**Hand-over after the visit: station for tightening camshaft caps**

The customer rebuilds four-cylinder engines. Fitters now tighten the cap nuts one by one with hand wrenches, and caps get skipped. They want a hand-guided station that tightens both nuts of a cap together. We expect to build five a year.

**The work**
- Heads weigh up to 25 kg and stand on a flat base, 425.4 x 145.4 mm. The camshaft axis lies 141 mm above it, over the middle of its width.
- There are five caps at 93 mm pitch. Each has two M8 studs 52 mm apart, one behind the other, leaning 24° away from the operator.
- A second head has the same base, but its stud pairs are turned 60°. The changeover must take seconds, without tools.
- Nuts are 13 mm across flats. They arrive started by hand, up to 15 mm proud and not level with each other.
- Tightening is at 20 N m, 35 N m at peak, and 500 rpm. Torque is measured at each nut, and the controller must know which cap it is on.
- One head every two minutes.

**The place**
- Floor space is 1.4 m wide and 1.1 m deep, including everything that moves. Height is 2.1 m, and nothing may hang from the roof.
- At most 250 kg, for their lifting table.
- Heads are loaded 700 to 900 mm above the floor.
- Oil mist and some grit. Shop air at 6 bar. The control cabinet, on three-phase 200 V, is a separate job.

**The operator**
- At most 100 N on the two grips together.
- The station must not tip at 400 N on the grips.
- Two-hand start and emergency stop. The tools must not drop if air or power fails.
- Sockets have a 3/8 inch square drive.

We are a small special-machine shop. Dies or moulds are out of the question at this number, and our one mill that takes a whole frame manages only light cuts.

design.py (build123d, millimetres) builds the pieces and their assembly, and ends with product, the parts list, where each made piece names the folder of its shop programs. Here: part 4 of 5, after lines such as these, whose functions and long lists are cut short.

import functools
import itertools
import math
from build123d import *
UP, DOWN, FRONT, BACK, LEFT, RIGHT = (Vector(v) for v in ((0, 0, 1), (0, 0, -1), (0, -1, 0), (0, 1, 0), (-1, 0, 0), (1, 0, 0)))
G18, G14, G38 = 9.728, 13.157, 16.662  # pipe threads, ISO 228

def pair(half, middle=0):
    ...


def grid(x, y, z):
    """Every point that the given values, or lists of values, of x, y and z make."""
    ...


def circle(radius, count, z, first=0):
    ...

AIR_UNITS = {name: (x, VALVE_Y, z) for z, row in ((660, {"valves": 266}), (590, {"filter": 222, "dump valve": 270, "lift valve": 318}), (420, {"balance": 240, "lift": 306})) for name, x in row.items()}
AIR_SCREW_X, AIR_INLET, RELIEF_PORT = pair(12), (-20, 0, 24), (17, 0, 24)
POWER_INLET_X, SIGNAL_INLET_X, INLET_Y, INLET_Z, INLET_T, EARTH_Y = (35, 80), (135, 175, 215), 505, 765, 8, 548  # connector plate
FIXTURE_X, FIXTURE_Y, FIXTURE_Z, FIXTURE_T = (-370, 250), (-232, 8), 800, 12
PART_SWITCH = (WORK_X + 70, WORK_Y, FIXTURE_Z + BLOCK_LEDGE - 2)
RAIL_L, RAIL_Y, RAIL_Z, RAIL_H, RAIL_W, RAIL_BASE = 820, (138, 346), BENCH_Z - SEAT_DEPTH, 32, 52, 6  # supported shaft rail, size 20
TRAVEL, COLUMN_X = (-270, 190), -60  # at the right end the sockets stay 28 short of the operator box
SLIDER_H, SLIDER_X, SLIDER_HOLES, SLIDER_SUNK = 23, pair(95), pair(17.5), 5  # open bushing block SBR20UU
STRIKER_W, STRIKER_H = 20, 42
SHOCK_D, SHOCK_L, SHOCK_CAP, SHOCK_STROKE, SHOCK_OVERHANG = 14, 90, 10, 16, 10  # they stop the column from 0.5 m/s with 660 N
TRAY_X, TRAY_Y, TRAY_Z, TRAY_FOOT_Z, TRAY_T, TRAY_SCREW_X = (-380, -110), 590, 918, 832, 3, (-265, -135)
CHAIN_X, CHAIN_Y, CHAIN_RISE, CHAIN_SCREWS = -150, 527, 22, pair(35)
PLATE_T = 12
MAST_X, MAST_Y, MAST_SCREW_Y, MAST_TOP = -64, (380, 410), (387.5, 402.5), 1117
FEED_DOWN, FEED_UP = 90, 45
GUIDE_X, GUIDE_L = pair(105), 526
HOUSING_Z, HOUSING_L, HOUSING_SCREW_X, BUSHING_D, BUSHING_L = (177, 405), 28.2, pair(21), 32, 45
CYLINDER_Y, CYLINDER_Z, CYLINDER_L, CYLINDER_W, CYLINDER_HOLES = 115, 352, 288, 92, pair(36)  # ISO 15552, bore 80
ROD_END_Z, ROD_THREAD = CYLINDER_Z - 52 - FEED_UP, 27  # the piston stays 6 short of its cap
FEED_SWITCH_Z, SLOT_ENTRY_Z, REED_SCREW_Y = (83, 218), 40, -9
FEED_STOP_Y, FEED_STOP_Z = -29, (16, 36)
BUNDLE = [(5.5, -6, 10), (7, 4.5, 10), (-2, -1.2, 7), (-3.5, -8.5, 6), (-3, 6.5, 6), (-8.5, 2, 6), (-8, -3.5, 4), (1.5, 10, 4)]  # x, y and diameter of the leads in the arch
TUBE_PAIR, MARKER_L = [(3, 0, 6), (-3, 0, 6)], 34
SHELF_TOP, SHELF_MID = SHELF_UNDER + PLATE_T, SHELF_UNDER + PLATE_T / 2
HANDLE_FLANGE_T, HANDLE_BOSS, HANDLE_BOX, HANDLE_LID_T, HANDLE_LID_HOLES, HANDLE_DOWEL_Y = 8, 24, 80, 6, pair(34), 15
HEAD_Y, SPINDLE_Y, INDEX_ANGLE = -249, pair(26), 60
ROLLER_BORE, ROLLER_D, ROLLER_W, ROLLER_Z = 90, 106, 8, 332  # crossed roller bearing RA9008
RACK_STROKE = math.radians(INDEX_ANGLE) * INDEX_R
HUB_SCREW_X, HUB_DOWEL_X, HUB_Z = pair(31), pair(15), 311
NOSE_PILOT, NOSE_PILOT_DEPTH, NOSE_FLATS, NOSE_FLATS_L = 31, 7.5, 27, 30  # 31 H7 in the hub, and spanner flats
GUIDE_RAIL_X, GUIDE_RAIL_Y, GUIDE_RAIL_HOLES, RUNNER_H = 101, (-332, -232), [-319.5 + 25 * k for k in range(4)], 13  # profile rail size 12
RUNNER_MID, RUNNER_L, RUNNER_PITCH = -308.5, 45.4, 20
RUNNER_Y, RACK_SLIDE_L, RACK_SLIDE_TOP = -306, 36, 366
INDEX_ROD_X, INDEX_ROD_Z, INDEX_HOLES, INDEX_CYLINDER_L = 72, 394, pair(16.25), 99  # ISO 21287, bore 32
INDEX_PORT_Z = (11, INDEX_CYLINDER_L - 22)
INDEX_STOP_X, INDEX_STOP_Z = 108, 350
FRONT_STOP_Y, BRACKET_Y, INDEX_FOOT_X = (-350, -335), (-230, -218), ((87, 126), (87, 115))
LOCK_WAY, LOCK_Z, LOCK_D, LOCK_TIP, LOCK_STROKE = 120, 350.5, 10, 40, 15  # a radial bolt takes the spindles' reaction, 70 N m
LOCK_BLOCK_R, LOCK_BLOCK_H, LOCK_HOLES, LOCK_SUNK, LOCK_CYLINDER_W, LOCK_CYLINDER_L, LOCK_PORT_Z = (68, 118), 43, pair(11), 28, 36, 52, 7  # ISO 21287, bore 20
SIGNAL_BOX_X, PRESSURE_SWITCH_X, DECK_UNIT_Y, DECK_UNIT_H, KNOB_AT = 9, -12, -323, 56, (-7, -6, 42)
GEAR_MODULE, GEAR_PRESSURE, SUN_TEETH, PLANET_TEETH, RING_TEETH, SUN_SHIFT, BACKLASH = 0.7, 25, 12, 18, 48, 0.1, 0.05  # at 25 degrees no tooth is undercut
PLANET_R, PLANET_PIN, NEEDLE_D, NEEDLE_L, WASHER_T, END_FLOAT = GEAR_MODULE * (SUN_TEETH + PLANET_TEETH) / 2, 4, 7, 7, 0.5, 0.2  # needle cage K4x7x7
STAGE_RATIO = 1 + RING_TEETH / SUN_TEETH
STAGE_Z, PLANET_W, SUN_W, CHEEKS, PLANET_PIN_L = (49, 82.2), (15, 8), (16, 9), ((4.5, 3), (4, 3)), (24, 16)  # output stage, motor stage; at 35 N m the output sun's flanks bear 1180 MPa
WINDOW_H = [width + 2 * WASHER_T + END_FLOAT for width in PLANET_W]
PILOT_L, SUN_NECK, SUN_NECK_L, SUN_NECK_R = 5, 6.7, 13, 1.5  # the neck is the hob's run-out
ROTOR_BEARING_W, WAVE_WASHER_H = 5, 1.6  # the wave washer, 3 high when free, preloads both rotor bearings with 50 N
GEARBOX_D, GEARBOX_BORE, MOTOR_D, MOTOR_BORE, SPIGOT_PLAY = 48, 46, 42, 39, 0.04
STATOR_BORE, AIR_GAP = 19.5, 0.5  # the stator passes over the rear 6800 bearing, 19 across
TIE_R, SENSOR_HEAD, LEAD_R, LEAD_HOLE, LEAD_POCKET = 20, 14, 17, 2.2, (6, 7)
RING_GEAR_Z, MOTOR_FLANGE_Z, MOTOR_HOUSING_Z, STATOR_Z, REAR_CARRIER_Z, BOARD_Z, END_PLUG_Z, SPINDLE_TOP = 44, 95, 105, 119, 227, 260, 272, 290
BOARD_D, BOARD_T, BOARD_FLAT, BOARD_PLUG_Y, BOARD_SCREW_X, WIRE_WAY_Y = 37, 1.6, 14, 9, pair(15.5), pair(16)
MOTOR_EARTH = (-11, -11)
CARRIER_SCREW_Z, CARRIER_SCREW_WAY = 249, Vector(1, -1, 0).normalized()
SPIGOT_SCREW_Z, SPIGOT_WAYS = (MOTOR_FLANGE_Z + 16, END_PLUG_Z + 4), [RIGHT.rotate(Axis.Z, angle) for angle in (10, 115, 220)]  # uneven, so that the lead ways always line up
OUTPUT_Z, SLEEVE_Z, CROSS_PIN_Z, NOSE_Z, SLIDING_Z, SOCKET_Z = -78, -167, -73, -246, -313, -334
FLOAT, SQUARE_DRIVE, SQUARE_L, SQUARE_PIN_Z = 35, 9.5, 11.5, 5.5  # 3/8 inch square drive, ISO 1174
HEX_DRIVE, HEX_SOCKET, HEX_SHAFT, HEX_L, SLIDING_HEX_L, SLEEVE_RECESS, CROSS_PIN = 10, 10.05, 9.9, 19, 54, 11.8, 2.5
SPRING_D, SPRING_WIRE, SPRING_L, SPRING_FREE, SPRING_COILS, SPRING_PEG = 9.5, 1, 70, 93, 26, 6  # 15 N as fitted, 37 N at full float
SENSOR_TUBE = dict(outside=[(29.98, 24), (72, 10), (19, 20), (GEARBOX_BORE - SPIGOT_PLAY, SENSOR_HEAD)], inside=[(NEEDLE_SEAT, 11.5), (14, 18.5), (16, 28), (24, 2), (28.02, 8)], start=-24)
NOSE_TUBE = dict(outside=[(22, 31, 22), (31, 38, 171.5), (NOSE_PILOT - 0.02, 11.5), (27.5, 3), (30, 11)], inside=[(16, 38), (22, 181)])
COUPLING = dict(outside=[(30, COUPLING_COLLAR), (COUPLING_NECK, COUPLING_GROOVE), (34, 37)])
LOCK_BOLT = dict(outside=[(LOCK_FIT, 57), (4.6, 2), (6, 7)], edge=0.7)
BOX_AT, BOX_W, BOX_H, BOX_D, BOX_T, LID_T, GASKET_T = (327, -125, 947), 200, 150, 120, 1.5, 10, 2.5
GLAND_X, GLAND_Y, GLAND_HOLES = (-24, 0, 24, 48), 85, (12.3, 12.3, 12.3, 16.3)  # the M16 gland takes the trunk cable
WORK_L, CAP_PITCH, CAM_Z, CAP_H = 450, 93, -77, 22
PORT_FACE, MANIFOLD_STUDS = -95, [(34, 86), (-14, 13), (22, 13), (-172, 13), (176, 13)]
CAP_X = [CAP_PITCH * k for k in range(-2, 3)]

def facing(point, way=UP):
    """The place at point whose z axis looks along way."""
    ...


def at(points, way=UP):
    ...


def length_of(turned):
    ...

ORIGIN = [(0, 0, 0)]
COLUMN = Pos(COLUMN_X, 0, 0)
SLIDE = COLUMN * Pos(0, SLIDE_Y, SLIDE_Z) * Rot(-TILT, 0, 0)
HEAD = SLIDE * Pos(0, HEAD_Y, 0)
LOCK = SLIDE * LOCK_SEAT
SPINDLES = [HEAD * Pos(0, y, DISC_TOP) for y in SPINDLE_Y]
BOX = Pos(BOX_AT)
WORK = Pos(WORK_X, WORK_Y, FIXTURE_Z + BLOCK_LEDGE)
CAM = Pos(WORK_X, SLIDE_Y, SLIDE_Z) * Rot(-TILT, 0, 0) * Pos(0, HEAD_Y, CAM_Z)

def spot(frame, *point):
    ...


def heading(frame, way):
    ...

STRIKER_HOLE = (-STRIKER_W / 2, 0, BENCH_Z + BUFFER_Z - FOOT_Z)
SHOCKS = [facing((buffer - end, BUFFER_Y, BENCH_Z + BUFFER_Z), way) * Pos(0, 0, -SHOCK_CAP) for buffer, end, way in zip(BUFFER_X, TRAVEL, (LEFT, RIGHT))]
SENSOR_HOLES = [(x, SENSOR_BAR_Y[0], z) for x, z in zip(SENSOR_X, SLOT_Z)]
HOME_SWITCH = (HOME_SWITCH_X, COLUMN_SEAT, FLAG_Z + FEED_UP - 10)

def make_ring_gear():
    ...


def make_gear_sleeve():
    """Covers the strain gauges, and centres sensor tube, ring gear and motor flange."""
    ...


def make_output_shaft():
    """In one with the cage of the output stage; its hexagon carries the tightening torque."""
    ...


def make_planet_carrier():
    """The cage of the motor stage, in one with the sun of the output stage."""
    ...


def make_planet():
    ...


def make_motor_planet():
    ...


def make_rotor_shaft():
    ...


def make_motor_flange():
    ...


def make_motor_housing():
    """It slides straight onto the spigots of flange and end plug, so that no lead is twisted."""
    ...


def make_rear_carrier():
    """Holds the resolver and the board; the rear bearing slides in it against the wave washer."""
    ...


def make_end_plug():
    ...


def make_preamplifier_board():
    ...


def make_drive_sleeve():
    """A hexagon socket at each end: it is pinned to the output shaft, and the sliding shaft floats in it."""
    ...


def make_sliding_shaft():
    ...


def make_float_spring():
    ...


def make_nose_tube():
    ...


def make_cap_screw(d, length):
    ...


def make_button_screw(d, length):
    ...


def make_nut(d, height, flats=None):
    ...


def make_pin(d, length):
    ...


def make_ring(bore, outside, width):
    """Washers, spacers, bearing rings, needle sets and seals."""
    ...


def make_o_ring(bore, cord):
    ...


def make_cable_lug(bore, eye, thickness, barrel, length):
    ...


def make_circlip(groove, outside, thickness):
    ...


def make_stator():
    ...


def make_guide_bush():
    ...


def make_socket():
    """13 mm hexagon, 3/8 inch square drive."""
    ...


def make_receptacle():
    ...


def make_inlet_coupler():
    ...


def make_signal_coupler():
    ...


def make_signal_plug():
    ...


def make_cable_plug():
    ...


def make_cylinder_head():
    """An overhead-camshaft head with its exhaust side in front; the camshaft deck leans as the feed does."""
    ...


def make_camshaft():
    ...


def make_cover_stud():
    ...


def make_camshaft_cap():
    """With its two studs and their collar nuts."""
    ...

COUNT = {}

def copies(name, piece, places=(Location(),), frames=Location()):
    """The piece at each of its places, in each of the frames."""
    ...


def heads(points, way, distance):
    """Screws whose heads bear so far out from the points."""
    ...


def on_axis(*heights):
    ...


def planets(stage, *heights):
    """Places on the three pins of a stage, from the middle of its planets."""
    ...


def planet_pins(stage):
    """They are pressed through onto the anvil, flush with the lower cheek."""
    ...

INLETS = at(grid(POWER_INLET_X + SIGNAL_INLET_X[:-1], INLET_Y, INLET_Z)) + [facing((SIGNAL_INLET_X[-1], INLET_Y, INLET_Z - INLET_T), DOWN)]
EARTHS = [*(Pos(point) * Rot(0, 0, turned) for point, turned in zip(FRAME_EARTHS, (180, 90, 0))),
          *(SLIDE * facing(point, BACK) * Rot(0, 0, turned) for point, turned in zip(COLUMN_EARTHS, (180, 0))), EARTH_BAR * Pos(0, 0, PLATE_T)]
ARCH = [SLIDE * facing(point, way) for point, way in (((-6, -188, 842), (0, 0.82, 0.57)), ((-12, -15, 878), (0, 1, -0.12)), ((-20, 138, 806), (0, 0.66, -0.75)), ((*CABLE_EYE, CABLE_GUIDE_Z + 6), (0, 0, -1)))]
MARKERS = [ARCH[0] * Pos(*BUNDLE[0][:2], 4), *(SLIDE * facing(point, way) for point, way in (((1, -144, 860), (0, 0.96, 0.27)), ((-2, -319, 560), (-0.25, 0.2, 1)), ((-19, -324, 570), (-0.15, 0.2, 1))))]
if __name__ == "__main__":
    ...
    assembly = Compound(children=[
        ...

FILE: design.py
        *copies("Needle bearing", make_ring(12, 16, 10), on_axis(SENSOR_TUBE["start"] + 0.5), SPINDLES),  # Needle bearing
        *copies("Output bearing outer ring", make_ring(17.6, 28, 8), on_axis(RING_GEAR_Z - 8), SPINDLES),  # Output bearing outer ring
        *copies("Output bearing inner ring", make_ring(12, 17.1, 8), on_axis(RING_GEAR_Z - 8), SPINDLES),  # Output bearing inner ring
        *copies("Output shaft", make_output_shaft(), on_axis(OUTPUT_Z), SPINDLES),  # Output shaft
        *copies("Output circlip", make_circlip(11.5, 15, 1), on_axis(RING_GEAR_Z - 9.05), SPINDLES),  # Output circlip
        *copies("Planet carrier", make_planet_carrier(), on_axis(STAGE_Z[0] + END_FLOAT - PILOT_L), SPINDLES),  # Planet carrier
        *copies("Planet", make_planet(), planets(0, -PLANET_W[0] / 2), SPINDLES),  # Planet
        *copies("Motor planet", make_motor_planet(), planets(1, -PLANET_W[1] / 2), SPINDLES),  # Motor planet
        *copies("Planet pin", make_pin(PLANET_PIN, PLANET_PIN_L[0]), planet_pins(0), SPINDLES),  # Planet pin
        *copies("Motor planet pin", make_pin(PLANET_PIN, PLANET_PIN_L[1]), planet_pins(1), SPINDLES),  # Motor planet pin
        *copies("Planet needles", make_ring(PLANET_PIN, NEEDLE_D, NEEDLE_L), planets(0, -NEEDLE_L, 0), SPINDLES),  # Planet needles
        *copies("Motor planet needles", make_ring(PLANET_PIN, NEEDLE_D, NEEDLE_L), planets(1, -NEEDLE_L / 2), SPINDLES),  # Motor planet needles
        *copies("Thrust washer", make_ring(PLANET_PIN + 0.1, 10, WASHER_T), [place for stage, h in enumerate(WINDOW_H) for place in planets(stage, -h / 2, h / 2 - WASHER_T)], SPINDLES),  # Thrust washer
        *copies("Ring gear", make_ring_gear(), on_axis(RING_GEAR_Z), SPINDLES),  # Ring gear
        *copies("Ring dowel", make_pin(3, 12), at(circle(TIE_R, 2, RING_GEAR_Z - 7)), SPINDLES),  # Ring dowel
        *copies("Gear sleeve", make_gear_sleeve(), on_axis(10.5), SPINDLES),  # Gear sleeve
        *copies("Motor flange", make_motor_flange(), on_axis(MOTOR_FLANGE_Z), SPINDLES),  # Motor flange
        *copies("Tie screw", make_cap_screw(3, 70), at(circle(TIE_R, 4, RING_GEAR_Z - SENSOR_HEAD, 45), DOWN), SPINDLES),  # Tie screw
        *copies("Housing O-ring", make_o_ring(37, 1.5), on_axis(MOTOR_HOUSING_Z + 1, END_PLUG_Z + 9), SPINDLES),  # Housing O-ring
        *copies("Rotor shaft", make_rotor_shaft(), on_axis(STAGE_Z[1] + END_FLOAT), SPINDLES),  # Rotor shaft
        *copies("Rotor bearing outer ring", make_ring(13.4, 19, ROTOR_BEARING_W), on_axis(MOTOR_FLANGE_Z + 8, REAR_CARRIER_Z), SPINDLES),  # Rotor bearing outer ring
        *copies("Rotor bearing inner ring", make_ring(10, 12.9, ROTOR_BEARING_W), on_axis(MOTOR_FLANGE_Z + 8, REAR_CARRIER_Z), SPINDLES),  # Rotor bearing inner ring

        *copies("Wave washer", make_ring(14.3, 18.3, WAVE_WASHER_H), on_axis(REAR_CARRIER_Z + ROTOR_BEARING_W), SPINDLES),  # Wave washer
        *copies("Rotor", make_ring(12.04, STATOR_BORE - 2 * AIR_GAP, 80), on_axis(STATOR_Z + 10), SPINDLES),  # Rotor
        *copies("Stator", make_stator(), on_axis(STATOR_Z), SPINDLES),  # Stator
        *copies("Motor housing", make_motor_housing(), on_axis(MOTOR_HOUSING_Z), SPINDLES),  # Motor housing
        *copies("Rear carrier", make_rear_carrier(), on_axis(REAR_CARRIER_Z), SPINDLES),  # Rear carrier
        *copies("Carrier washer", make_ring(3.2, 6, 0.4), heads([(0, 0, CARRIER_SCREW_Z)], CARRIER_SCREW_WAY, MOTOR_D / 2), SPINDLES),  # Carrier washer
        *copies("Carrier screw", make_button_screw(3, 6), heads([(0, 0, CARRIER_SCREW_Z)], CARRIER_SCREW_WAY, MOTOR_D / 2 + 0.4), SPINDLES),  # Carrier screw
        *copies("Spigot screw", make_button_screw(3, 6), [facing(way * MOTOR_D / 2 + UP * z, way) for z in SPIGOT_SCREW_Z for way in SPIGOT_WAYS], SPINDLES),  # Spigot screw
        *copies("Resolver stator", make_ring(13, 25.96, 16), on_axis(REAR_CARRIER_Z + 10), SPINDLES),  # Resolver stator
        *copies("Resolver rotor", make_ring(6.03, 12.4, 16), on_axis(REAR_CARRIER_Z + 10), SPINDLES),  # Resolver rotor
        *copies("Motor earth lug", make_cable_lug(2.7, 5, 0.5, 2, 7.5), [Pos(*MOTOR_EARTH, BOARD_Z - 5) * Rot(0, 0, -130)], SPINDLES),  # Motor earth lug
        *copies("Motor earth screw", make_cap_screw(2.5, 6), [Pos(*MOTOR_EARTH, BOARD_Z - 4.5)], SPINDLES),  # Motor earth screw
        *copies("Board spacer", make_ring(2.7, 5, 5), at(grid(BOARD_SCREW_X, 0, BOARD_Z - 5)), SPINDLES),  # Board spacer
        *copies("Preamplifier board", make_preamplifier_board(), on_axis(BOARD_Z), SPINDLES),  # Preamplifier board
        *copies("Board screw", make_cap_screw(2.5, 12), at(grid(BOARD_SCREW_X, 0, BOARD_Z + BOARD_T)), SPINDLES),  # Board screw
        *copies("End plug", make_end_plug(), on_axis(END_PLUG_Z), SPINDLES),  # End plug
        *copies("Receptacle", make_receptacle(), on_axis(SPINDLE_TOP), SPINDLES),  # Receptacle
        *copies("Inlet coupler", make_inlet_coupler(), INLETS[:2]),  # Inlet coupler
        *copies("Cable plug", make_cable_plug(), [spindle * Pos(0, 0, SPINDLE_TOP) for spindle in SPINDLES] + INLETS[:2]),  # Cable plug
        *copies("Signal coupler", make_signal_coupler(), INLETS[2:]),  # Signal coupler
        *copies("Signal plug", make_signal_plug(), INLETS[2:]),  # Signal plug
        *copies("Drive sleeve", make_drive_sleeve(), on_axis(SLEEVE_Z), SPINDLES),  # Drive sleeve
        *copies("Cross pin", make_ring(1.5, CROSS_PIN, 18), [facing((0, -9, CROSS_PIN_Z), BACK)], SPINDLES),  # Cross pin
        *copies("Float spring", make_float_spring(), on_axis(OUTPUT_Z - SPRING_L), SPINDLES),  # Float spring
        *copies("Sliding shaft", make_sliding_shaft(), on_axis(SLIDING_Z), SPINDLES),  # Sliding shaft
        *copies("Nose tube", make_nose_tube(), on_axis(NOSE_Z), SPINDLES),  # Nose tube
        *copies("Guide bush", make_guide_bush(), on_axis(NOSE_Z + 38), SPINDLES),  # Guide bush
        *copies("Lip seal", make_ring(12, 16, 3), on_axis(NOSE_Z + 0.5), SPINDLES),  # Lip seal
        *copies("Socket", make_socket(), on_axis(SOCKET_Z), SPINDLES),  # Socket
        *copies("Socket pin", make_pin(3, 16), [facing((-8, 0, SLIDING_Z + SQUARE_PIN_Z), RIGHT)], SPINDLES),  # Socket pin
        *copies("Socket ring", make_ring(16.3, 19, 3.8), on_axis(SLIDING_Z + 3.6), SPINDLES),  # Socket ring

        *copies("Cylinder head", make_cylinder_head(), [WORK]),  # Cylinder head
        *copies("Camshaft", make_camshaft(), [CAM]),  # Camshaft
        *copies("Camshaft cap", make_camshaft_cap(), at(grid(CAP_X, 0, 0)), CAM),  # Camshaft cap
        *copies("Manifold stud", make_pin(8, 50), at(((x, PORT_FACE + 16, z) for x, z in MANIFOLD_STUDS), FRONT), WORK),  # Manifold stud
        *copies("Manifold nut", make_nut(8, 9, 14), at(((x, PORT_FACE - 20, z) for x, z in MANIFOLD_STUDS[:3]), FRONT), WORK),  # Manifold nut
        *copies("Cover stud", make_cover_stud(), [Pos(9 - WORK_L / 2, 0, 35)], CAM),  # Cover stud
    ])

    # ------------------------------------------------------------ Product

    def each(*names):
        return [f"{name}-{k + 1}" for name in names for k in range(COUNT[name])]

    def share(part, parts, *names):
        """One of so many equal shares of each piece's copies: those of one spindle, or of one gear stage."""
        return [copy for name in names for copy in each(name)[part * COUNT[name] // parts:(part + 1) * COUNT[name] // parts]]

    def made(material, finish, *names, **words):
        return {name: {"folder": name.lower().replace(" ", "_"), "material": material, "finish": finish, **words} for name in names}

    def bought(what, finish, *names, **words):
        return {name: {"bought": what, "finish": finish, **words} for name in names}

    def threads(male, d, pitch, points, way, length):
        return [{"male": male, "d": d, "pitch": pitch, "from": tuple(Vector(p)), "to": tuple(Vector(p) + way * length)} for p in points]

    def thread(male, d, pitch, z0, z1):
        return threads(male, d, pitch, [(0, 0, z0)], UP, z1 - z0)

    def joined(kind, firsts, seconds):
        """Joins each of the first copies to its own one of the second, which they share out evenly."""
        return [[copy, seconds[k * len(seconds) // len(firsts)], kind] for k, copy in enumerate(firsts)]

    def put(what, way=None, travel=60):
        names = what if isinstance(what, list) else each(what) if what in COUNT else [what]
        return {"put": names, **({"from": tuple(way), "travel": travel} if way else {})}

    def led(names, *moves):
        return {"put": names, "path": [tuple(move) for move in moves]}

    def aside(name, steps, way, travel):
        return [{"group": name, "steps": steps}, put("@" + name, way, travel)]

    S235, C45, AL, CASE, ALLOY = "mild steel S235", "steel C45", "aluminium 6061-T6", "case-hardening steel 16MnCr5", "alloy steel 42CrMo4"
    GREEN, YELLOW, GREY, BLACK, BRIGHT = "#1f5f50 paint", "#e6c81e paint", "#c9c8c6 paint", "blackened steel", "aluminium"
    FEED_UNIT = "pneumatic cylinder ISO 15552, bore 80, stroke 160, 6 bar, low friction, magnetic piston"
    INDEX_UNIT = "compact pneumatic cylinder ISO 21287, bore 32, stroke 55, rod 12 longer, 6 bar, magnetic piston"
    LOCK_UNIT = "compact pneumatic cylinder ISO 21287, bore 20, stroke 15, single-acting, extended by its spring, magnetic piston"
    MOTOR = "frameless brushless servo motor 36 x 80, 200 V, 0.9 N m and 3.6 A rated at 15% duty, 1.6 N m and 6.4 A peak, 12500 rpm"
    RAIL_UNIT = "supported shaft rail 20 x 820: hardened shaft, sold mounted on its drilled aluminium support"
    SHOCK_UNIT = "hydraulic shock absorber M14 x 1.5, stroke 16, 25 J, with return spring and end stop"
    SWITCHES = [  # fixed part, moving part, its finish
        ("Green switch", "Green button", "#128a86 plastic"), ("Blue switch", "Blue button", "#1d3fa6 plastic"), ("Yellow switch", "Yellow button", "#e0cb3c plastic"), ("Amber switch", "Amber button", "#eba400 plastic"),
        ("Key switch", "Key lock", "#4a463c plastic"), ("Selector switch", "Selector knob", "black plastic"), ("Steel switch", "Steel button", "steel"),
    ]
    VALVE_THREADS = threads(False, G14, 1.337, [RELIEF_PORT], LEFT, 11) + threads(False, 5, 0.8, grid(AIR_SCREW_X, 0, 0), UP, 10)
    WORKPIECE = "four-cylinder engine head with camshaft, caps and studs"

    pieces = {
        **made(S235, GREEN, "Bench top", "Leg", "Front apron", "Rear apron", "Long rail", "Panel rail", "Side rail", "Fixture post", "Post tie", "Fixture arm", "Foot plate", "Rear foot plate", "Connector plate", "Fixture plate", "Box bracket"),
        **made(S235, YELLOW, "Column foot", "Column side", "Column plate", "Cylinder shelf", "Feed stop", "Striker", "Sensor bar", "Chain mast", "Chain arm"),
        **made(S235, BLACK, "End stop", "Beam post", "Beam plate", "Dog", "Oval plate", "Retaining ring", "Handle spacer", "Guard bar"),
        **made(S235, "zinc steel", "Chain tray", "Centre plate", "Drive arm", "Switch flag", "Earth bar"),
        **made(S235, "#5a1618 paint", "Mesh panel"),
        **made(S235, "black paint", "Valve plate"),
        **made("steel DC01", GREY, "Operator box"),
        **made("acetal (POM)", "white plastic", "Locating block"),
        **made("rubber EPDM", "dark grey rubber", "Lid gasket"),
        **made("hardened shaft steel", "steel", "Guide shaft"),
        **made(AL, BRIGHT, "Shaft support", "Bushing housing", "Deck", "Lid pillar", "Cable guide"),
        **made(AL, YELLOW, "Carriage back", "Shelf", "Gusset"),
        **made(AL, YELLOW, "Handle flange", threads=thread(False, 16, 2, 0, HANDLE_BOSS)),
        **made(AL, GREY, "Operator lid"),
        **made(AL, "#98a3b3 paint", "Left handle box", "Right handle box", "Handle lid"),
        **made(AL, "#74767f paint", "Deck pillar", "Index stop", "Index bracket", "Rod block"),
        **made(AL, "#c4231a paint", "Motor housing"),
        **made(C45, BLACK, "Coupling", "Bearing housing", "Holder disc", "Rack", "Rack slide", "Lock block", "Gear sleeve", "Motor flange"),
        **made(C45, "steel", "Rear carrier"),
        **made(C45, BLACK, "Handle bar", threads=thread(True, 16, 2, 0, 17)),
        **made(C45, BLACK, "Holder hub", threads=threads(False, 30, 1.5, grid(0, SPINDLE_Y, NOSE_PILOT_DEPTH), UP, ROLLER_Z - HUB_Z - NOSE_PILOT_DEPTH)),
        **made(C45, BLACK, "Nose tube", threads=thread(True, 30, 1.5, length_of(NOSE_TUBE) - 11, length_of(NOSE_TUBE))),
        **made(C45, BLACK, "End plug", threads=thread(False, 25, 1.5, 9, 18) + [tapped for way in SPIGOT_WAYS for tapped in threads(False, 3, 0.5, [way * 15 + UP * (SPIGOT_SCREW_Z[1] - END_PLUG_Z)], way, 4.4)]),
        **made(ALLOY, BLACK, "Sensor tube", "Drive sleeve"),
        **made(ALLOY, "steel", "Lock bolt", threads=thread(True, 6, 1, length_of(LOCK_BOLT) - 7, length_of(LOCK_BOLT))),
        **made(ALLOY, "steel", "Ring gear", "Sliding shaft"),
        **made(CASE, "steel", "Planet", "Motor planet", "Planet carrier", "Rotor shaft", "Output shaft"),
        **made("spring steel", "steel", "Float spring"),
        **made("FR4", "green plastic", "Preamplifier board"),

        **bought("ISO4762 M2.5x6", "zinc steel", "Motor earth screw"),
        **bought("ISO4762 M2.5x12", BLACK, "Board screw"),
        **bought("ISO4762 M3x10", BLACK, "Profile rail screw"),
        **bought("ISO4762 M3x20", BLACK, "Slide screw"),
        **bought("ISO4762 M3x70", BLACK, "Tie screw"),
        **bought("ISO4762 M4x20", BLACK, "Splitter screw", "Deck unit screw"),
        **bought("ISO4762 M5x10", BLACK, "Chain screw"),
        **bought("ISO4762 M5x12", BLACK, "Terminal screw"),
        **bought("ISO4762 M5x16", BLACK, "Chain arm screw"),
        **bought("ISO4762 M5x20", BLACK, "Flag screw", "Rack screw"),
        **bought("ISO4762 M5x25", BLACK, "Pinch screw"),
        **bought("ISO4762 M5x30", BLACK, "Lock cylinder screw"),
        **bought("ISO4762 M5x50", BLACK, "Lock screw"),
        **bought("ISO4762 M6x10", BLACK, "Box foot screw"),
        **bought("ISO4762 M6x10", "zinc steel", "Earth screw"),
        **bought("ISO4762 M6x12", BLACK, "Rail screw", "Tray screw"),
        **bought("ISO4762 M6x16", BLACK, "Box screw", "Foot screw", "Housing screw", "Index cylinder screw"),
        **bought("ISO7045 M6x16", "zinc steel", "Beam screw"),
        **bought("ISO4762 M6x20", BLACK, "Mast screw", "Support screw", "Flange screw", "Spindle screw"),
        **bought("ISO4762 M6x25", BLACK, "Back screw", "Hub screw"),
        **bought("ISO4762 M6x30", BLACK, "Locator screw"),
        **bought("ISO4762 M6x50", BLACK, "End stop screw", "Post screw"),
        **bought("ISO4762 M8x20", BLACK, "Centre screw", "Index rod screw"),
        **bought("ISO4762 M8x25", BLACK, "Earth bar screw"),
        **bought("ISO4762 M8x55", BLACK, "Fixture screw"),
        **bought("ISO4762 M10x16", "zinc steel", "Cable guide screw"),
        **bought("ISO4762 M10x25", BLACK, "Cylinder screw"),
        **bought("ISO7380 M3x6", "zinc steel", "Carrier screw"),
        **bought("ISO7380 M3x6", BLACK, "Spigot screw"),
        **bought("ISO7380 M4x10", BLACK, "Duct screw"),
        **bought("ISO7380 M5x10", BLACK, "Air unit screw"),
        **bought("ISO7380 M5x16", BLACK, "Mesh screw", "Valve plate screw", "Lug screw"),
        **bought("ISO7380 M5x30", BLACK, "Guard screw"),
        **bought("ISO7380 M6x16", BLACK, "Beam plate screw"),
        **bought("ISO7380 M6x20", BLACK, "Shelf screw", "Deck screw"),
        **bought("ISO7045 M6x12", "zinc steel", "Lid screw"),
        **bought("ISO10642 M3x12", "zinc steel", "Handle lid screw"),
        **bought("ISO10642 M5x20", BLACK, "Deck rear screw"),
        **bought("ISO10642 M5x30", BLACK, "Ring screw"),
        **bought("ISO10642 M6x25", BLACK, "Gusset screw"),
        **bought("ISO4026 M3x4", BLACK, "Knob screw"),
        **bought("ISO4026 M3x5", BLACK, "Reed screw"),
        **bought("ISO4026 M10x45", "zinc steel", "Stop screw"),
        **bought("ISO4032 M16", "zinc steel", "Foot nut"),
        **bought("ISO4035 M10", BLACK, "Buffer nut", "Stop nut"),
        **bought("ISO4035 M12x1", "zinc steel", "Lamp nut", "Sensor nut"),
        **bought("ISO4035 M14x1.5", BLACK, "Shock nut"),
        **bought("ISO4035 M20x1.5", "zinc steel", "Rod nut"),
        **bought("ISO2338 3x12", "steel", "Ring dowel"),
        **bought("ISO2338 3x16", "steel", "Socket pin"),
        **bought("ISO2338 4x12", "steel", "Box dowel", "Torque dowel"),
        **bought("ISO2338 4x20", "steel", "Shelf dowel", "Hub dowel"),
        **bought("ISO2338 6x18", "steel", "Lock dowel"),
        **bought("hardened and ground dowel pin ISO 8734 4 m6 x 24", "steel", "Planet pin", grams=2.4),
        **bought("hardened and ground dowel pin ISO 8734 4 m6 x 16", "steel", "Motor planet pin", grams=1.6),
        **bought("spring pin ISO 8752 2.5 x 18", BLACK, "Cross pin", material="spring steel", grams=0.4),
        # Ball and roller bearings are drawn as their two rings, and needle bearings and needle cages as one
        **bought("BEARING 6001", "steel", "Output bearing outer ring", "Output bearing inner ring"),
        **bought("BEARING 6800", "steel", "Rotor bearing outer ring", "Rotor bearing inner ring"),
        **bought("wave spring washer for a 19 mm bearing, 14.3 x 18.3, free height 3, 50 N at 1.6", "steel", "Wave washer", material="spring steel", grams=0.2),
        **bought("crossed roller bearing RA9008, 90 x 106 x 8, sealed", "steel", "Crossed roller outer ring", "Crossed roller inner ring", grams=60),
        **bought("drawn cup needle bearing HK1210", "steel", "Needle bearing", grams=5),
        **bought("needle roller and cage assembly K4x7x7", "steel", "Planet needles", "Motor planet needles", grams=0.5),
        **bought("hardened shim washer 4 x 10 x 0.5", "steel", "Thrust washer", grams=0.25),
        **bought("flanged sintered bronze bush 12 x 16 x 20", "bronze", "Guide bush", material="sintered bronze", grams=15),
        **bought("lip seal G 12 x 16 x 3", "black rubber", "Lip seal", material="rubber NBR", grams=1),
        **bought("ORING 37x1.5", "black rubber", "Housing O-ring", material="rubber NBR"),
        **bought("linear ball bushing LME20UU, 20 x 32 x 45", "steel", "Ball bushing", grams=100),
        **bought("circlip DIN 471 32 x 1.5", BLACK, "Circlip", material="spring steel", grams=4),
        **bought("circlip DIN 471 12 x 1", BLACK, "Output circlip", material="spring steel", grams=0.5),
        **bought("open linear ball bushing block SBR20UU", BRIGHT, "Open bushing block", grams=200, threads=threads(False, 6, 1, grid(SLIDER_HOLES, SLIDER_HOLES, 0), DOWN, 12)),
        **bought(RAIL_UNIT, BRIGHT, "Rail support", material="aluminium 6063-T6", grams=1150),
        **bought(RAIL_UNIT, "steel", "Traverse shaft", material="hardened shaft steel", grams=2020),
        **bought("aluminium strut profile 22.5 x 180 with 10 mm slots, cut to 720", BRIGHT, "Dog beam", material="aluminium 6063-T6", grams=2800),
        **bought(SHOCK_UNIT, BLACK, "Shock absorber", grams=75, threads=thread(True, SHOCK_D, 1.5, -SHOCK_L, 0)),
        **bought(SHOCK_UNIT, "chrome", "Shock plunger", grams=15),
        **bought("profile rail MGN12 x 100 with carriage MGN12H", "steel", "Profile rail", grams=65),
        **bought("profile rail MGN12 x 100 with carriage MGN12H", "steel", "Rail carriage", grams=54, threads=threads(False, 3, 0.5, grid(pair(RUNNER_PITCH / 2), pair(RUNNER_PITCH / 2), RUNNER_H), DOWN, 3.5)),
        **bought("bolt-down levelling foot 80, M16, with a lug for a floor anchor", "zinc steel", "Levelling foot", grams=490, threads=thread(True, 16, 2, 18, 80)),
        **bought("rubber buffer 28 x 10 with M6 stud", "black rubber", "Traverse buffer", grams=18, threads=thread(True, 6, 1, -14, 0)),
        **bought("stop screw M10 with urethane buffer", "dark grey plastic", "Feed buffer", grams=45, threads=thread(True, 10, 1.5, -68, -16)),
        **bought("urethane buffer ring 20 x 32 x 5", "black rubber", "Buffer ring", material="TPU", grams=3),
        **bought("steel spacer sleeve for M6, 20 long", "zinc steel", "Locator sleeve", grams=5),
        **bought("ring cable lug M6 for 2.5 mm2", "copper", "Earth lug", grams=1),
        **bought("toothed ring cable lug M2.5 for 0.75 mm2", "copper", "Motor earth lug", grams=0.2),
        **bought("serrated lock washer DIN 6798 A 6.4", "zinc steel", "Earth lock washer", grams=0.4),
        **bought("serrated lock washer DIN 6798 A 3.2", "zinc steel", "Carrier washer", grams=0.05),
        **bought("blind rivet nut M5, flush head", "zinc steel", "Rivet nut", grams=2, threads=thread(False, 5, 0.8, 6, 14)),
        **bought("heavy washer DIN 6340 8.4", BLACK, "Fixture washer", grams=10),
        **bought("slot nut M6 for 10 mm slot", "zinc steel", "Slot nut", grams=12, threads=threads(False, 6, 1, ORIGIN, BACK, 6)),
        **bought("energy chain 25 x 64, R75, with crossbars that open, end bracket", "black plastic", "Chain end", grams=350, threads=threads(False, 5, 0.8, grid(0, CHAIN_SCREWS, 0), UP, 9)),  # each has half the chain's mass
        **bought("rubber grommet 30 for a 36 hole, slit", "light grey rubber", "Grommet", material="rubber", grams=6),
        **bought("cable tie 4.8", "white plastic", "Cable tie", "Tube tie", material="PA6", grams=1),
        **bought("heat-shrink marker tag for a 10 mm cable", "white plastic", "Spindle cable marker", material="TPE", grams=1),
        **bought("heat-shrink marker tag for a 7 mm cable", "#e8d98a plastic", "Signal cable marker", material="TPE", grams=0.7),
        **bought("heat-shrink marker tag for a 6 mm tube", "#e8d98a plastic", "Gauge line marker", material="TPE", grams=0.6),
        **bought("slotted wiring duct 15 x 30", "white plastic", "Wiring duct", material="PVC", grams=40),
        **bought("GLAND M12", "black plastic", "Box gland"),
        **bought("gland lock nut M12 x 1.5", "black plastic", "Gland nut", grams=1, threads=thread(False, 12, 1.5, 0, 4)),
        **bought("GLAND M16", "black plastic", "Trunk gland"),
        **bought("gland lock nut M16 x 1.5", "black plastic", "Trunk gland nut", grams=1.5, threads=thread(False, 16, 1.5, 0, 5)),
        **bought("elbow cable gland M12 x 1.5", "dark grey plastic", "Elbow gland", grams=10, threads=thread(True, 12, 1.5, -7, 0)),  # the third is a spare, its blanking pin left off
        **bought("rubber hand grip 22 x 118", "black rubber", "Grip", material="rubber", grams=60),
        **bought("impact socket 13 mm, 3/8 inch drive", "steel", "Socket", grams=35),
        **bought("rubber retaining ring for 3/8 inch impact sockets", "black rubber", "Socket ring", material="rubber NBR", grams=0.5),

        **bought(FEED_UNIT, BRIGHT, "Feed cylinder", grams=3100, threads=threads(False, 10, 1.5, grid(CYLINDER_HOLES, CYLINDER_HOLES, (0, CYLINDER_L - 4)), UP, 17) + threads(False, G38, 1.337, [(0, CYLINDER_W / 2, 12)], FRONT, 12)
                 + thread(False, G38, 1.337, CYLINDER_L - 12, CYLINDER_L)),
        **bought(FEED_UNIT, "chrome", "Feed rod", grams=1400, threads=thread(True, 20, 1.5, -40, 0)),
        **bought("reed position switch 24 V for a T-slot", "black plastic", "Reed switch", grams=2, threads=threads(False, 3, 0.5, [(0, REED_SCREW_Y, 0)], UP, 5.5)),
        **bought("pilot-operated check valve G3/8, 10 bar", BRIGHT, "Check valve", grams=90, threads=thread(True, G38, 1.337, -9, 0)),
        **bought(INDEX_UNIT, BRIGHT, "Index cylinder", grams=340, threads=threads(False, 6, 1, grid(INDEX_HOLES, INDEX_HOLES, 0), UP, 14) + threads(False, G18, 0.907, grid(23.5, 0, INDEX_PORT_Z), LEFT, 8)),
        **bought(INDEX_UNIT, "chrome", "Index rod", grams=110, threads=thread(False, 8, 1.25, 0, 14)),
        **bought(LOCK_UNIT, BRIGHT, "Lock cylinder", grams=140, threads=threads(False, 5, 0.8, grid(LOCK_HOLES, LOCK_HOLES, 0), UP, 14) + threads(False, 5, 0.8, [(0, LOCK_CYLINDER_W / 2, LOCK_PORT_Z)], FRONT, 5)),
        **bought(LOCK_UNIT, "chrome", "Lock rod", grams=35, threads=thread(False, 6, 1, 0, 10)),
        **bought("push-in fitting M5 for 4 mm tube", "zinc steel", "Push-in fitting", grams=4, threads=thread(True, 5, 0.8, -4, 0)),
        **bought("sintered silencer G3/8 with one-way exhaust throttle", "bronze", "Silencer", grams=35, threads=thread(True, G38, 1.337, -8, 0)),
        **bought("air coupling nipple DN 7.2, G1/4", "brass", "Air nipple", grams=22, threads=thread(True, G14, 1.337, -9, 0)),
        **bought("meter-in elbow speed controller G1/8 for 6 mm tube", "black plastic", "Speed controller", grams=12, threads=thread(True, G18, 0.907, -6, 0)),
        **bought("filter regulator G1/4, 10 bar in, 0.3 to 3 bar out, with lockable shut-off valve", "dark grey plastic", "Filter regulator", grams=400,
                 threads=threads(False, G14, 1.337, [AIR_INLET], RIGHT, 11) + threads(False, 5, 0.8, grid(AIR_SCREW_X, 0, 0), UP, 10)),
        **bought("relieving precision regulator G1/4, 0.05 to 2 bar, with gauge and locking knob", BRIGHT, "Balance regulator", "Lift regulator", grams=350, threads=threads(False, 5, 0.8, grid(AIR_SCREW_X, 0, 0), UP, 10)),
        **bought("soft-start and dump valve 3/2 G1/4, exhausts without current, 24 V 2 W", BRIGHT, "Dump valve", grams=220, threads=VALVE_THREADS),
        **bought("externally piloted 3/2 selector solenoid valve G1/4, 1000 l/min, 0 to 4 bar, spring return, 24 V 2 W", BRIGHT, "Lift valve", grams=220, threads=VALVE_THREADS),
        **bought("relief valve G1/4, sealed at 0.85 bar", "brass", "Relief valve", grams=45, threads=thread(True, G14, 1.337, -9, 0)),
        **bought("valve block with one 5/3 solenoid valve, centre exhausted, and two 3/2 with spring return, 24 V 1 W", BRIGHT, "Valve block", grams=450, threads=threads(False, 5, 0.8, grid(AIR_SCREW_X, 0, 0), UP, 10)),
        **bought("adjustable pressure switch 0 to 2 bar, 24 V", BRIGHT, "Pressure switch", grams=70, threads=threads(False, 4, 0.7, grid(0, pair(8), 0), UP, 10)),
        **bought("knob 14 for a 6 mm spindle, with a brass hub", "#5b5636 plastic", "Pressure knob", grams=6, threads=threads(False, 3, 0.5, [Vector(KNOB_AT) + (-6, 3, 0)], BACK, 4)),

        **bought(MOTOR, "copper", "Stator", grams=430),
        **bought(MOTOR, "steel", "Rotor", grams=85),
        **bought("frameless resolver size 10", "copper", "Resolver stator", grams=35),
        **bought("frameless resolver size 10", "steel", "Resolver rotor", grams=10),
        **bought("strain gauge full bridge for torsion, 1000 ohm", "#b8742a plastic", "Strain gauges", grams=0.3),
        **bought("nylon spacer 2.7 x 5 x 5", "white plastic", "Board spacer", material="PA6", grams=0.1),
        **bought("keyed M23 hybrid power connector receptacle 630 V 15 A, M25 x 1.5", "zinc steel", "Receptacle", grams=70, threads=thread(True, 25, 1.5, -8, 0) + thread(True, 23, 1, 7, 20)),
        **bought("keyed M23 hybrid power bulkhead connector 630 V 15 A, M25 x 1.5, pins toward the supply and a socket toward the spindle", "zinc steel", "Inlet coupler", grams=95, threads=thread(True, 25, 1.5, -8, 0) + thread(True, 23, 1, 7, 20)),
        **bought("keyed M23 hybrid power connector plug 630 V 15 A", "zinc steel", "Cable plug", grams=130, threads=thread(False, 23, 1, 7, 20)),
        **bought("codable M16 signal bulkhead connector 60 V 3 A, M20 x 1.5", "zinc steel", "Signal coupler", grams=45, threads=thread(True, 20, 1.5, -8, 0) + thread(True, 16, 0.75, 6, 17)),  # each has its own coding
        **bought("codable M16 signal connector plug 60 V 3 A", "zinc steel", "Signal plug", grams=40, threads=thread(False, 16, 0.75, 6, 17)),
        **bought("inductive proximity switch M12 x 1, 4 mm on all metals, 24 V", "zinc steel", "Proximity switch", grams=30, threads=thread(True, 12, 1, -52, 0)),
        **bought("sensor splitter box, 7 M8 sockets, 24 V", "#e2600f plastic", "Splitter box", grams=140),
        **bought("sensor junction box, 6 sockets, 24 V", BRIGHT, "Junction box", grams=70, threads=threads(False, 4, 0.7, grid(0, pair(8), 0), UP, 10)),
        **bought("terminal strip, 22 ways, 24 V 6 A", "grey plastic", "Terminal strip", grams=180, threads=threads(False, 5, 0.8, grid(pair(50), 0, 0), UP, 8)),
        **bought("emergency stop button in its box, two channels, 24 V", "yellow plastic", "Emergency stop box", grams=180),
        **bought("emergency stop button in its box, two channels, 24 V", "red plastic", "Emergency stop button", grams=25),
        **{name: piece for body, cap, finish in SWITCHES for what in [f"22 mm {body.lower()} 24 V 2 A, short body"]
           for name, piece in (bought(what, "chrome", body, grams=45, threads=thread(True, 22, 1.5, -15, 0)) | bought(what, finish, cap, grams=6)).items()},
        **bought("panel nut M22 x 1.5", "black plastic", "Switch nut", grams=3, threads=thread(False, 22, 1.5, 0, 5)),
        **bought("legend plate 29 x 40", "white plastic", "Legend plate", grams=1),
        **bought("self-adhesive legend tag 35 x 9", "white plastic", "Lamp tag", grams=0.5),
        **bought("LED pilot lamp 12 mm, 24 V 0.4 W", "#7c1512 plastic", "Pilot lamp", grams=8, threads=thread(True, 12, 1, -16, 0)),

        **bought(WORKPIECE, "#8c898c paint", "Cylinder head", prop=True, grams=11000, inside="#2c2523 paint"),
        **bought(WORKPIECE, "steel", "Camshaft", prop=True, grams=2600),
        **bought(WORKPIECE, BRIGHT, "Camshaft cap", prop=True, grams=120),
        **bought(WORKPIECE, "zinc steel", "Manifold stud", "Cover stud", prop=True, grams=20),
        **bought(WORKPIECE, "copper", "Manifold nut", prop=True, grams=8),
    }

    for name, tapped in {
        "Fixture plate": threads(False, 12, 1, [(*PART_SWITCH[:2], FIXTURE_Z)], DOWN, FIXTURE_T),
        "Connector plate": threads(False, 25, 1.5, grid(POWER_INLET_X, INLET_Y, INLET_Z), DOWN, INLET_T) + threads(False, 20, 1.5, grid(SIGNAL_INLET_X, INLET_Y, INLET_Z), DOWN, INLET_T),
        "Striker": threads(False, SHOCK_D, 1.5, [STRIKER_HOLE], RIGHT, STRIKER_W),
        "Sensor bar": threads(False, 12, 1, SENSOR_HOLES, BACK, PLATE_T),
        "Column plate": threads(False, 12, 1, [HOME_SWITCH], BACK, PLATE_T),
        "Feed stop": threads(False, 10, 1.5, [(0, FEED_STOP_Y, FEED_STOP_Z[0])], UP, 20),
        "Coupling": thread(False, 20, 1.5, length_of(COUPLING) - ROD_THREAD, length_of(COUPLING)),
        "Index stop": threads(False, 10, 1.5, [(INDEX_STOP_X, FRONT_STOP_Y[0], INDEX_STOP_Z)], BACK, 15),
        "Index bracket": threads(False, 10, 1.5, [(INDEX_STOP_X, BRACKET_Y[0], INDEX_STOP_Z)], BACK, PLATE_T),
    }.items():
        pieces[name]["threads"] = tapped

    S_UP, S_DOWN, S_FRONT, S_BACK = (heading(SLIDE, way) for way in (UP, DOWN, FRONT, BACK))
    LOCK_OUT, LOCK_IN = (heading(LOCK, way) for way in (RIGHT, LEFT))
    STAGES = [("Output shaft", "Planet", "Planet needles", "Planet pin"), ("Planet carrier", "Motor planet", "Motor planet needles", "Motor planet pin")]
    EARTH_PIECES = ("Earth lock washer", "Earth lug", "Earth screw")

    def earthing(first, last):
        """Washers, lugs and screws of these earth points."""
        return [each(name)[first:last] for name in EARTH_PIECES]

    bodies = {
        "bench": ["Bench top-1"],
        "column": each("Column foot", "Column side", "Column plate", "Cylinder shelf", "Feed stop", "Striker", "Sensor bar", "Chain mast", "Chain arm", "Mast screw", "Open bushing block", "Foot screw", "Splitter box",
                       "Splitter screw", "Feed buffer", "Buffer nut", "Shaft support", "Support screw", "Pinch screw", "Guide shaft", "Buffer ring", "Feed cylinder", "Check valve", "Cylinder screw",
                       "Cable guide", "Cable guide screw", "Grommet", "Chain arm screw", "Shock absorber", "Shock nut") + ["Chain end-2"] + each("Proximity switch")[:-1] + each("Sensor nut")[:-1] + each("Reed switch")[:2] + each("Reed screw")[:2]
        + sum(earthing(3, 5), []) + ["Silencer-1", "Cable tie-3"],  # the ties hang on the arch of cables alone; each goes with the nearer body
        "carriage": each("Carriage back", "Shelf", "Gusset", "Back screw", "Shelf dowel", "Gusset screw", "Bushing housing", "Ball bushing", "Circlip", "Housing screw", "Switch flag", "Flag screw", "Centre plate",
                         "Drive arm", "Centre screw", "Coupling", "Rod nut", "Feed rod", "Handle flange", "Flange screw", "Box dowel", "Left handle box", "Right handle box", "Handle bar", "Grip", "Handle lid",
                         "Handle lid screw", "Elbow gland", "Steel button", "Deck pillar", "Index stop", "Index bracket", "Shelf screw", "Deck", "Deck screw", "Deck rear screw", "Wiring duct", "Duct screw",
                         "Junction box", "Pressure switch", "Pressure knob", "Deck unit screw", "Bearing housing", "Crossed roller outer ring", "Retaining ring", "Ring screw", "Profile rail", "Profile rail screw",
                         "Index cylinder", "Speed controller", "Index cylinder screw", "Stop screw", "Stop nut", "Lock block", "Lock dowel", "Lock screw", "Lock cylinder", "Lock cylinder screw", "Push-in fitting",
                         "Handle spacer", "Knob screw", "Earth bar", "Earth bar screw", "Guard bar", "Guard screw", "Tube tie", "Spindle cable marker", "Signal cable marker", "Gauge line marker")
        + sum(earthing(5, 6), []) + share(3, 4, "Switch nut") + each("Reed switch")[2:] + each("Reed screw")[2:] + ["Steel switch-1", "Green switch-2", "Green button-2", "Legend plate-7", "Cable tie-1", "Cable tie-2"],
        "rack": each("Rail carriage", "Rack slide", "Slide screw", "Rack", "Rod block", "Rack screw", "Index rod", "Index rod screw"),
        "lock": each("Lock rod", "Lock bolt"),
        "head": each("Holder disc", "Crossed roller inner ring", "Holder hub", "Hub screw", "Hub dowel", "Oval plate", "Sensor tube", "Spindle screw", "Torque dowel", "Strain gauges", "Needle bearing",
                     "Output bearing outer ring", "Ring gear", "Ring dowel", "Gear sleeve", "Motor flange", "Tie screw", "Housing O-ring", "Rotor bearing outer ring", "Wave washer", "Stator", "Motor housing", "Rear carrier",
                     "Carrier washer", "Carrier screw", "Spigot screw", "Resolver stator", "Motor earth lug", "Motor earth screw", "Board spacer", "Preamplifier board", "Board screw", "End plug", "Nose tube", "Guide bush", "Lip seal", "Receptacle") + each("Cable plug")[:2],
    }

    joints = [
        {"name": "traverse", "type": "slide", "on": "bench", "moves": "column", "at": (COLUMN_X, RAIL_Y[0], RAIL_Z + RAIL_H), "axis": tuple(RIGHT), "range": [end - COLUMN_X for end in TRAVEL]},  # pushed by hand
        {"name": "feed", "type": "slide", "on": "column", "moves": "carriage", "at": spot(SLIDE, GUIDE_X[1], 0, HOUSING_Z[0]), "axis": S_UP, "range": (-FEED_DOWN, FEED_UP)},  # on a cap, the floats take the last 13 mm
        {"name": "index", "type": "hinge", "on": "carriage", "moves": "head", "at": spot(HEAD, 0, 0, ROLLER_Z + ROLLER_W / 2), "axis": S_UP, "range": (0, INDEX_ANGLE), "after": {"index lock": LOCK_STROKE}},  # the far end suits heads with staggered cap studs
        {"name": "index rack", "type": "slide", "on": "carriage", "moves": "rack", "at": spot(SLIDE, GUIDE_RAIL_X, RUNNER_Y, SHELF_TOP + 5), "axis": S_BACK, "range": (0, RACK_STROKE)},
        {"name": "index lock", "type": "slide", "on": "carriage", "moves": "lock", "at": spot(LOCK, LOCK_BLOCK_R[0], 0, LOCK_Z), "axis": LOCK_OUT, "range": (0, LOCK_STROKE)},  # it finds a hole at either end of the index
    ]
    stops = [
        {"joint": "feed", "at": -FEED_DOWN, "between": ["Carriage back-1", "Feed buffer-1"]},
        {"joint": "feed", "at": FEED_UP, "between": ["Ball bushing-4", "Buffer ring-2"]},
        {"joint": "index rack", "at": 0, "between": ["Rack slide-1", "Stop screw-1"]},
        {"joint": "index rack", "at": RACK_STROKE, "between": ["Rack slide-1", "Stop screw-2"]},
        *({"joint": "index lock", "at": end, "between": ["Lock rod-1", "Lock cylinder-1"]} for end in (0, LOCK_STROKE)),
    ]
    couples = [{"follows": "index rack", "drive": "index", "ratio": RACK_STROKE / INDEX_ANGLE, "between": ["Rack-1", "Holder disc-1"]}]
    drives = [
        {"joint": "feed", "by": ["Feed cylinder-1", "Feed rod-1"], "rated": 340, "peak": 385, "speed": 200, "brake": True},  # it lifts, and the operator pulls down; the brake is air trapped by the check valve
        {"joint": "index", "by": ["Index cylinder-1", "Index rod-1"], "rated": 9, "peak": 10.5, "speed": 110},  # at 3 bar; the bolt holds the tightening torque
        {"joint": "index lock", "by": ["Lock cylinder-1", "Lock rod-1"], "rated": 15, "peak": 20, "speed": 100},  # its spring's force; 3 bar pulls with 50 N
    ]
    springs, followers = [], []

    for n, (shock, end) in enumerate(zip(SHOCKS, TRAVEL), 1):
        name, plunger, buffer = f"shock {n}", f"Shock plunger-{n}", f"Traverse buffer-{n}"
        bodies[name] = [plunger]
        joints.append({"name": name, "type": "slide", "on": "column", "moves": name, "at": spot(COLUMN * shock, 0, 0, 0), "axis": heading(shock, DOWN), "range": (0, SHOCK_STROKE)})
        followers.append({"joint": name, "between": [plunger, buffer], "toward": -1})
        stops += [{"joint": "traverse", "at": end - COLUMN_X, "between": [plunger, buffer]}, *({"joint": name, "at": travel, "between": [plunger, f"Shock absorber-{n}"]} for travel in (0, SHOCK_STROKE))]

    legs = ["Leg-1", "Leg-3", "Leg-2", "Leg-4"]
    # Welds are MIG fillets; bench and column are stress-relieved at 600 C before their seats are milled. Dowels are m6 in H7 and are drawn at their nominal size
    # The screws and fine threads of head and spindles, the handle bars and the lock bolt have medium threadlocker, which is no join here
    # Gears, needles and sliding hexagons are packed with NLGI 1 EP grease; the ball bearings are shielded and greased for life
    joins = [
        *joined("weld", legs, each("Bench top")),
        *(join for rail in ("Front apron-1", "Panel rail-1", "Long rail-1") for join in joined("weld", legs[:2], [rail])),
        *(join for rail in ("Rear apron-1", "Long rail-2") for join in joined("weld", legs[2:], [rail])),
        *joined("weld", legs[::2] + legs[1::2], each("Side rail")),
        *joined("weld", legs[:2] + each("Fixture post") + legs[2:], each("Foot plate", "Rear foot plate")),
        *joined("weld", ["Fixture post-1", "Long rail-1"], each("Post tie")),
        *joined("weld", each("Fixture arm"), each("Front apron")),
        ["Connector plate-1", "Rear apron-1", "weld"],
        *joined("weld", each("Front apron", "Rear apron"), each("Bench top")),
        *joined("crimp", each("Rivet nut"), 2 * ["Panel rail-1", "Front apron-1"] + 4 * ["Panel rail-1"] + 2 * ["Fixture post-1"]),
        *joined("weld", each("Column side", "Striker", "Sensor bar", "Chain mast"), each("Column foot")),
        *joined("weld", each("Column side", "Cylinder shelf", "Feed stop"), each("Column plate")),
        ["Drive arm-1", "Centre plate-1", "weld"],
        *joined("clamp", each("Shaft support"), each("Guide shaft")),
        *joined("snap", each("Circlip"), 2 * each("Ball bushing")),  # circlips are spread with pliers
        *joined("snap", each("Output circlip"), each("Output shaft")),  # with pliers too
        *joined("glue", each("Output bearing outer ring"), each("Sensor tube")),  # retaining compound
        *(join for pin, seat in (("Lock dowel", "Shelf"), ("Shelf dowel", "Shelf"), ("Box dowel", "Handle flange"), ("Hub dowel", "Holder disc"), ("Torque dowel", "Holder disc"), ("Ring dowel", "Sensor tube"),
                                 ("Cross pin", "Drive sleeve"), ("Planet pin", "Output shaft"), ("Motor planet pin", "Planet carrier"), ("Needle bearing", "Sensor tube"), ("Output bearing inner ring", "Output shaft"),
                                 ("Rotor bearing inner ring", "Rotor shaft"), ("Guide bush", "Nose tube"), ("Lip seal", "Nose tube"), ("Grip", "Handle bar"), ("Buffer ring", "Guide shaft"))
          for join in joined("press", each(pin), each(seat))),
        *(join for part, seat in (("Stator", "Motor housing"), ("Rotor", "Rotor shaft"), ("Resolver stator", "Rear carrier"), ("Resolver rotor", "Rotor shaft"), ("Strain gauges", "Sensor tube"), ("Lamp tag", "Operator lid"))
          for join in joined("glue", each(part), each(seat))),
        *(["Cylinder head-1", locator, "rests"] for locator in each("Locating block")),
    ]

    for k, frame in enumerate(SPINDLES):
        n = k + 1
        on_spindle = {"at": spot(frame, 0, 0, RING_GEAR_Z), "axis": S_UP}
        bodies[f"output {n}"] = share(k, 2, "Output shaft", "Output circlip", "Output bearing inner ring", "Drive sleeve", "Cross pin", "Float spring", "Planet needles", "Planet pin") + share(2 * k, 4, "Thrust washer")
        bodies[f"carrier {n}"] = share(k, 2, "Planet carrier", "Motor planet needles", "Motor planet pin") + share(2 * k + 1, 4, "Thrust washer")
        bodies[f"rotor {n}"] = share(k, 2, "Rotor shaft", "Rotor", "Resolver rotor", "Rotor bearing inner ring")
        bodies[f"socket {n}"] = share(k, 2, "Sliding shaft", "Socket", "Socket pin", "Socket ring")
        joints += [
            {"name": f"spindle {n}", "type": "hinge", "on": "head", "moves": f"output {n}", **on_spindle},
            {"name": f"carrier {n}", "type": "hinge", "on": "head", "moves": f"carrier {n}", **on_spindle},
            {"name": f"rotor {n}", "type": "hinge", "on": "head", "moves": f"rotor {n}", **on_spindle},
            {"name": f"float {n}", "type": "slide", "on": f"output {n}", "moves": f"socket {n}", "at": spot(frame, 0, 0, SLEEVE_Z), "axis": S_UP, "range": (0, FLOAT)},
        ]
        for stage, (joint, body, sun_joint, sun) in enumerate(((f"spindle {n}", f"output {n}", f"carrier {n}", f"Planet carrier-{n}"), (f"carrier {n}", f"carrier {n}", f"rotor {n}", f"Rotor shaft-{n}"))):
            for planet, place in zip(share(k, 2, STAGES[stage][1]), planets(stage, 0)):
                name = planet.lower().replace("-", " ")
                bodies[name] = [planet]
                joints.append({"name": name, "type": "hinge", "on": body, "moves": name, "at": spot(frame * place, 0, 0, 0), "axis": S_UP})
                couples.append({"follows": name, "drive": joint, "ratio": -RING_TEETH / PLANET_TEETH, "between": [planet, f"Ring gear-{n}"], "planet": True})
            couples.append({"follows": sun_joint, "drive": joint, "ratio": STAGE_RATIO, "between": [sun, planet], "planet": True})
        stops += [{"joint": f"float {n}", "at": travel, "between": [f"Sliding shaft-{n}", f"{stop}-{n}"]} for travel, stop in ((0, "Guide bush"), (FLOAT, "Drive sleeve"))]
        springs.append({"copy": f"Float spring-{n}", "from": [f"socket {n}", spot(frame, 0, 0, OUTPUT_Z - SPRING_L)], "to": [f"output {n}", spot(frame, 0, 0, OUTPUT_Z)]})
        drives.append({"joint": f"spindle {n}", "by": [f"Stator-{n}", f"Rotor-{n}"], "rated": 20, "peak": 35, "speed": 3000})

    # The control cabinet holds the main switch, a 16 A breaker with RCD, two servo drives, a fused 24 V supply, the PLC and the safety relays.
    # It stands apart and plugs into the free ends of the couplers; it is left out
    #   200 V three-phase, 4 A rated and 8 A peak (rms) a spindle, from its own servo drive: M23 inlets 1 and 2, hybrid cable, receptacle, stator. The drive brakes the motor.
    #     The winding gives 0.25 N m an ampere: 6.4 A for 35 N m at the socket, and 189 V at 12500 rpm.
    #   12 V, 30 mA from each drive, in the same cable: preamplifier board, which feeds the gauge bridge with 5 V. The resolver goes to the drive's feedback input.
    #   24 V, 1 A, M16 inlet 3: junction box, both start buttons (two-hand relay), the reed switches of index and lock, and the pressure switch (PLC inputs).
    #   24 V, 1 A, M16 inlet 4: splitter box, four dog switches, the flag switch and the feed reed switches (PLC inputs).
    #   24 V, 2 A, M16 inlet 5: terminal strip, panel switches and part switch (PLC inputs), lamps, valve block and lift valve (PLC outputs), emergency stop and dump valve (stop relay).
    #     Its trunk cable has 25 cores of 0.14 mm2, two of them for each pole of the supply.
    #   Spindles and index run only while both start buttons are held, and the spindles only while the lock bolt is in.
    # Earth: the cabinet's earth wire has its own screw on the connector plate, apart from the plugs. Wires of 2.5 mm2 bond the inlet shells, the column and the carriage to the frame.
    #   Each motor is earthed through its cable. All earth seats are masked from paint.
    # Air: nipple, filter regulator at 3 bar, dump valve, then the valve block (index, lock, the check valve's pilot), the lift valve's pilot and both precision regulators.
    #   The lift valve feeds the rod side of the feed cylinder through the check valve: at rest with 0.55 bar, which balances 250 N, and after tightening with 0.75 bar, 340 N, until the flag switch reports home.
    #   The relief valve keeps the surplus over the carriage's weight under 140 N, and the throttle in the silencer keeps it to 0.2 m/s.
    #   The index starts with both chambers vented, so its speed controllers throttle the air that goes in.
    # The stop relay cuts both drives and all valves: the dump valve vents every line, the index goes slack, the check valve traps the air under the carriage, and the spring shoots the bolt.
    # Every lead is drawn as one cable with all its cores, without its clips and without the tube fittings at regulators and valves
    # The leads in the spindles wear glass sleeving where they pass through steel, drawn in one with them
    BLUE, WORLD = "#2a62c4 plastic", Location()

    def via(body, frame, *stations):
        return [[body, spot(frame, point), heading(frame, way)] for point, way in stations]

    def cable(d, *runs, finish="black rubber"):
        return {"d": d, "finish": finish, "through": [station for run in runs for station in run]}

    def chain_run(lane, layer=0):
        y, top, low, bend = CHAIN_Y + lane, MAST_TOP - CHAIN_RISE - layer, TRAY_Z + CHAIN_RISE + layer, -335
        return (via("column", COLUMN, ((MAST_X + 14, y, top), LEFT), ((MAST_X - 20, y, top), LEFT))
                + via("bench", WORLD, ((bend, y, top), LEFT), ((bend - (top - low) / 2, y, (top + low) / 2), DOWN), ((bend, y, low), RIGHT), ((CHAIN_X + 14, y, low), RIGHT)))

    def arch_run(lead):
        x, y, _ = BUNDLE[lead]
        return [station for body, tie in zip(("carriage", "carriage", "column", "column"), ARCH) for station in via(body, tie, ((x, y, 0), UP))]

    def marker_run(lead):
        return via("carriage", MARKERS[lead], ((0, 0, 0), UP), ((0, 0, MARKER_L), UP))

    def lug(body, k, way):
        return via(body, EARTHS[k], ((0, 16, 2.7), way))

    def air_port(unit, point, way):
        return via("bench", facing(AIR_UNITS[unit], FRONT), (point, way))

    def drop_run(lane, x):
        return via("column", COLUMN, ((x, CHAIN_Y + lane, 1185), DOWN)) + chain_run(lane)

    def inlet_run(k, way=DOWN):
        return via("bench", INLETS[k], ((0, 0, 95 if k < len(POWER_INLET_X) else 62), way))

    def valve_run(lane, x, *port, unit="valves"):
        end = spot(facing(AIR_UNITS[unit], FRONT), *port)
        return via("bench", WORLD, ((x, CHAIN_Y + lane, 860), DOWN), ((x, 450, 730), FRONT), ((end[0], 50, 742), FRONT), (end, DOWN))

    def service_loop(angle):
        """Half a turn of slack under the receptacle, so that the end plug lifts far enough for wiring."""
        stations = (((-10, -5, END_PLUG_Z - 1), (-0.4, 0.9, 0.3)), ((-4, 9, END_PLUG_Z + 2), (1, 0.3, 0.2)), ((5, 6, SPINDLE_TOP - 8), (0.2, -0.3, 1)))
        return [[spot(Rot(0, 0, angle), v) for v in station] for station in stations]

    def terminal(x, z):
        return via("bench", BOX, ((x, BOX_D - BOX_T - 22, z), BACK))

    def gland_run(k):
        return via("bench", BOX, ((GLAND_X[k], GLAND_Y, -102), UP), ((GLAND_X[k], GLAND_Y, -58), UP)) + terminal(GLAND_X[k], -16)
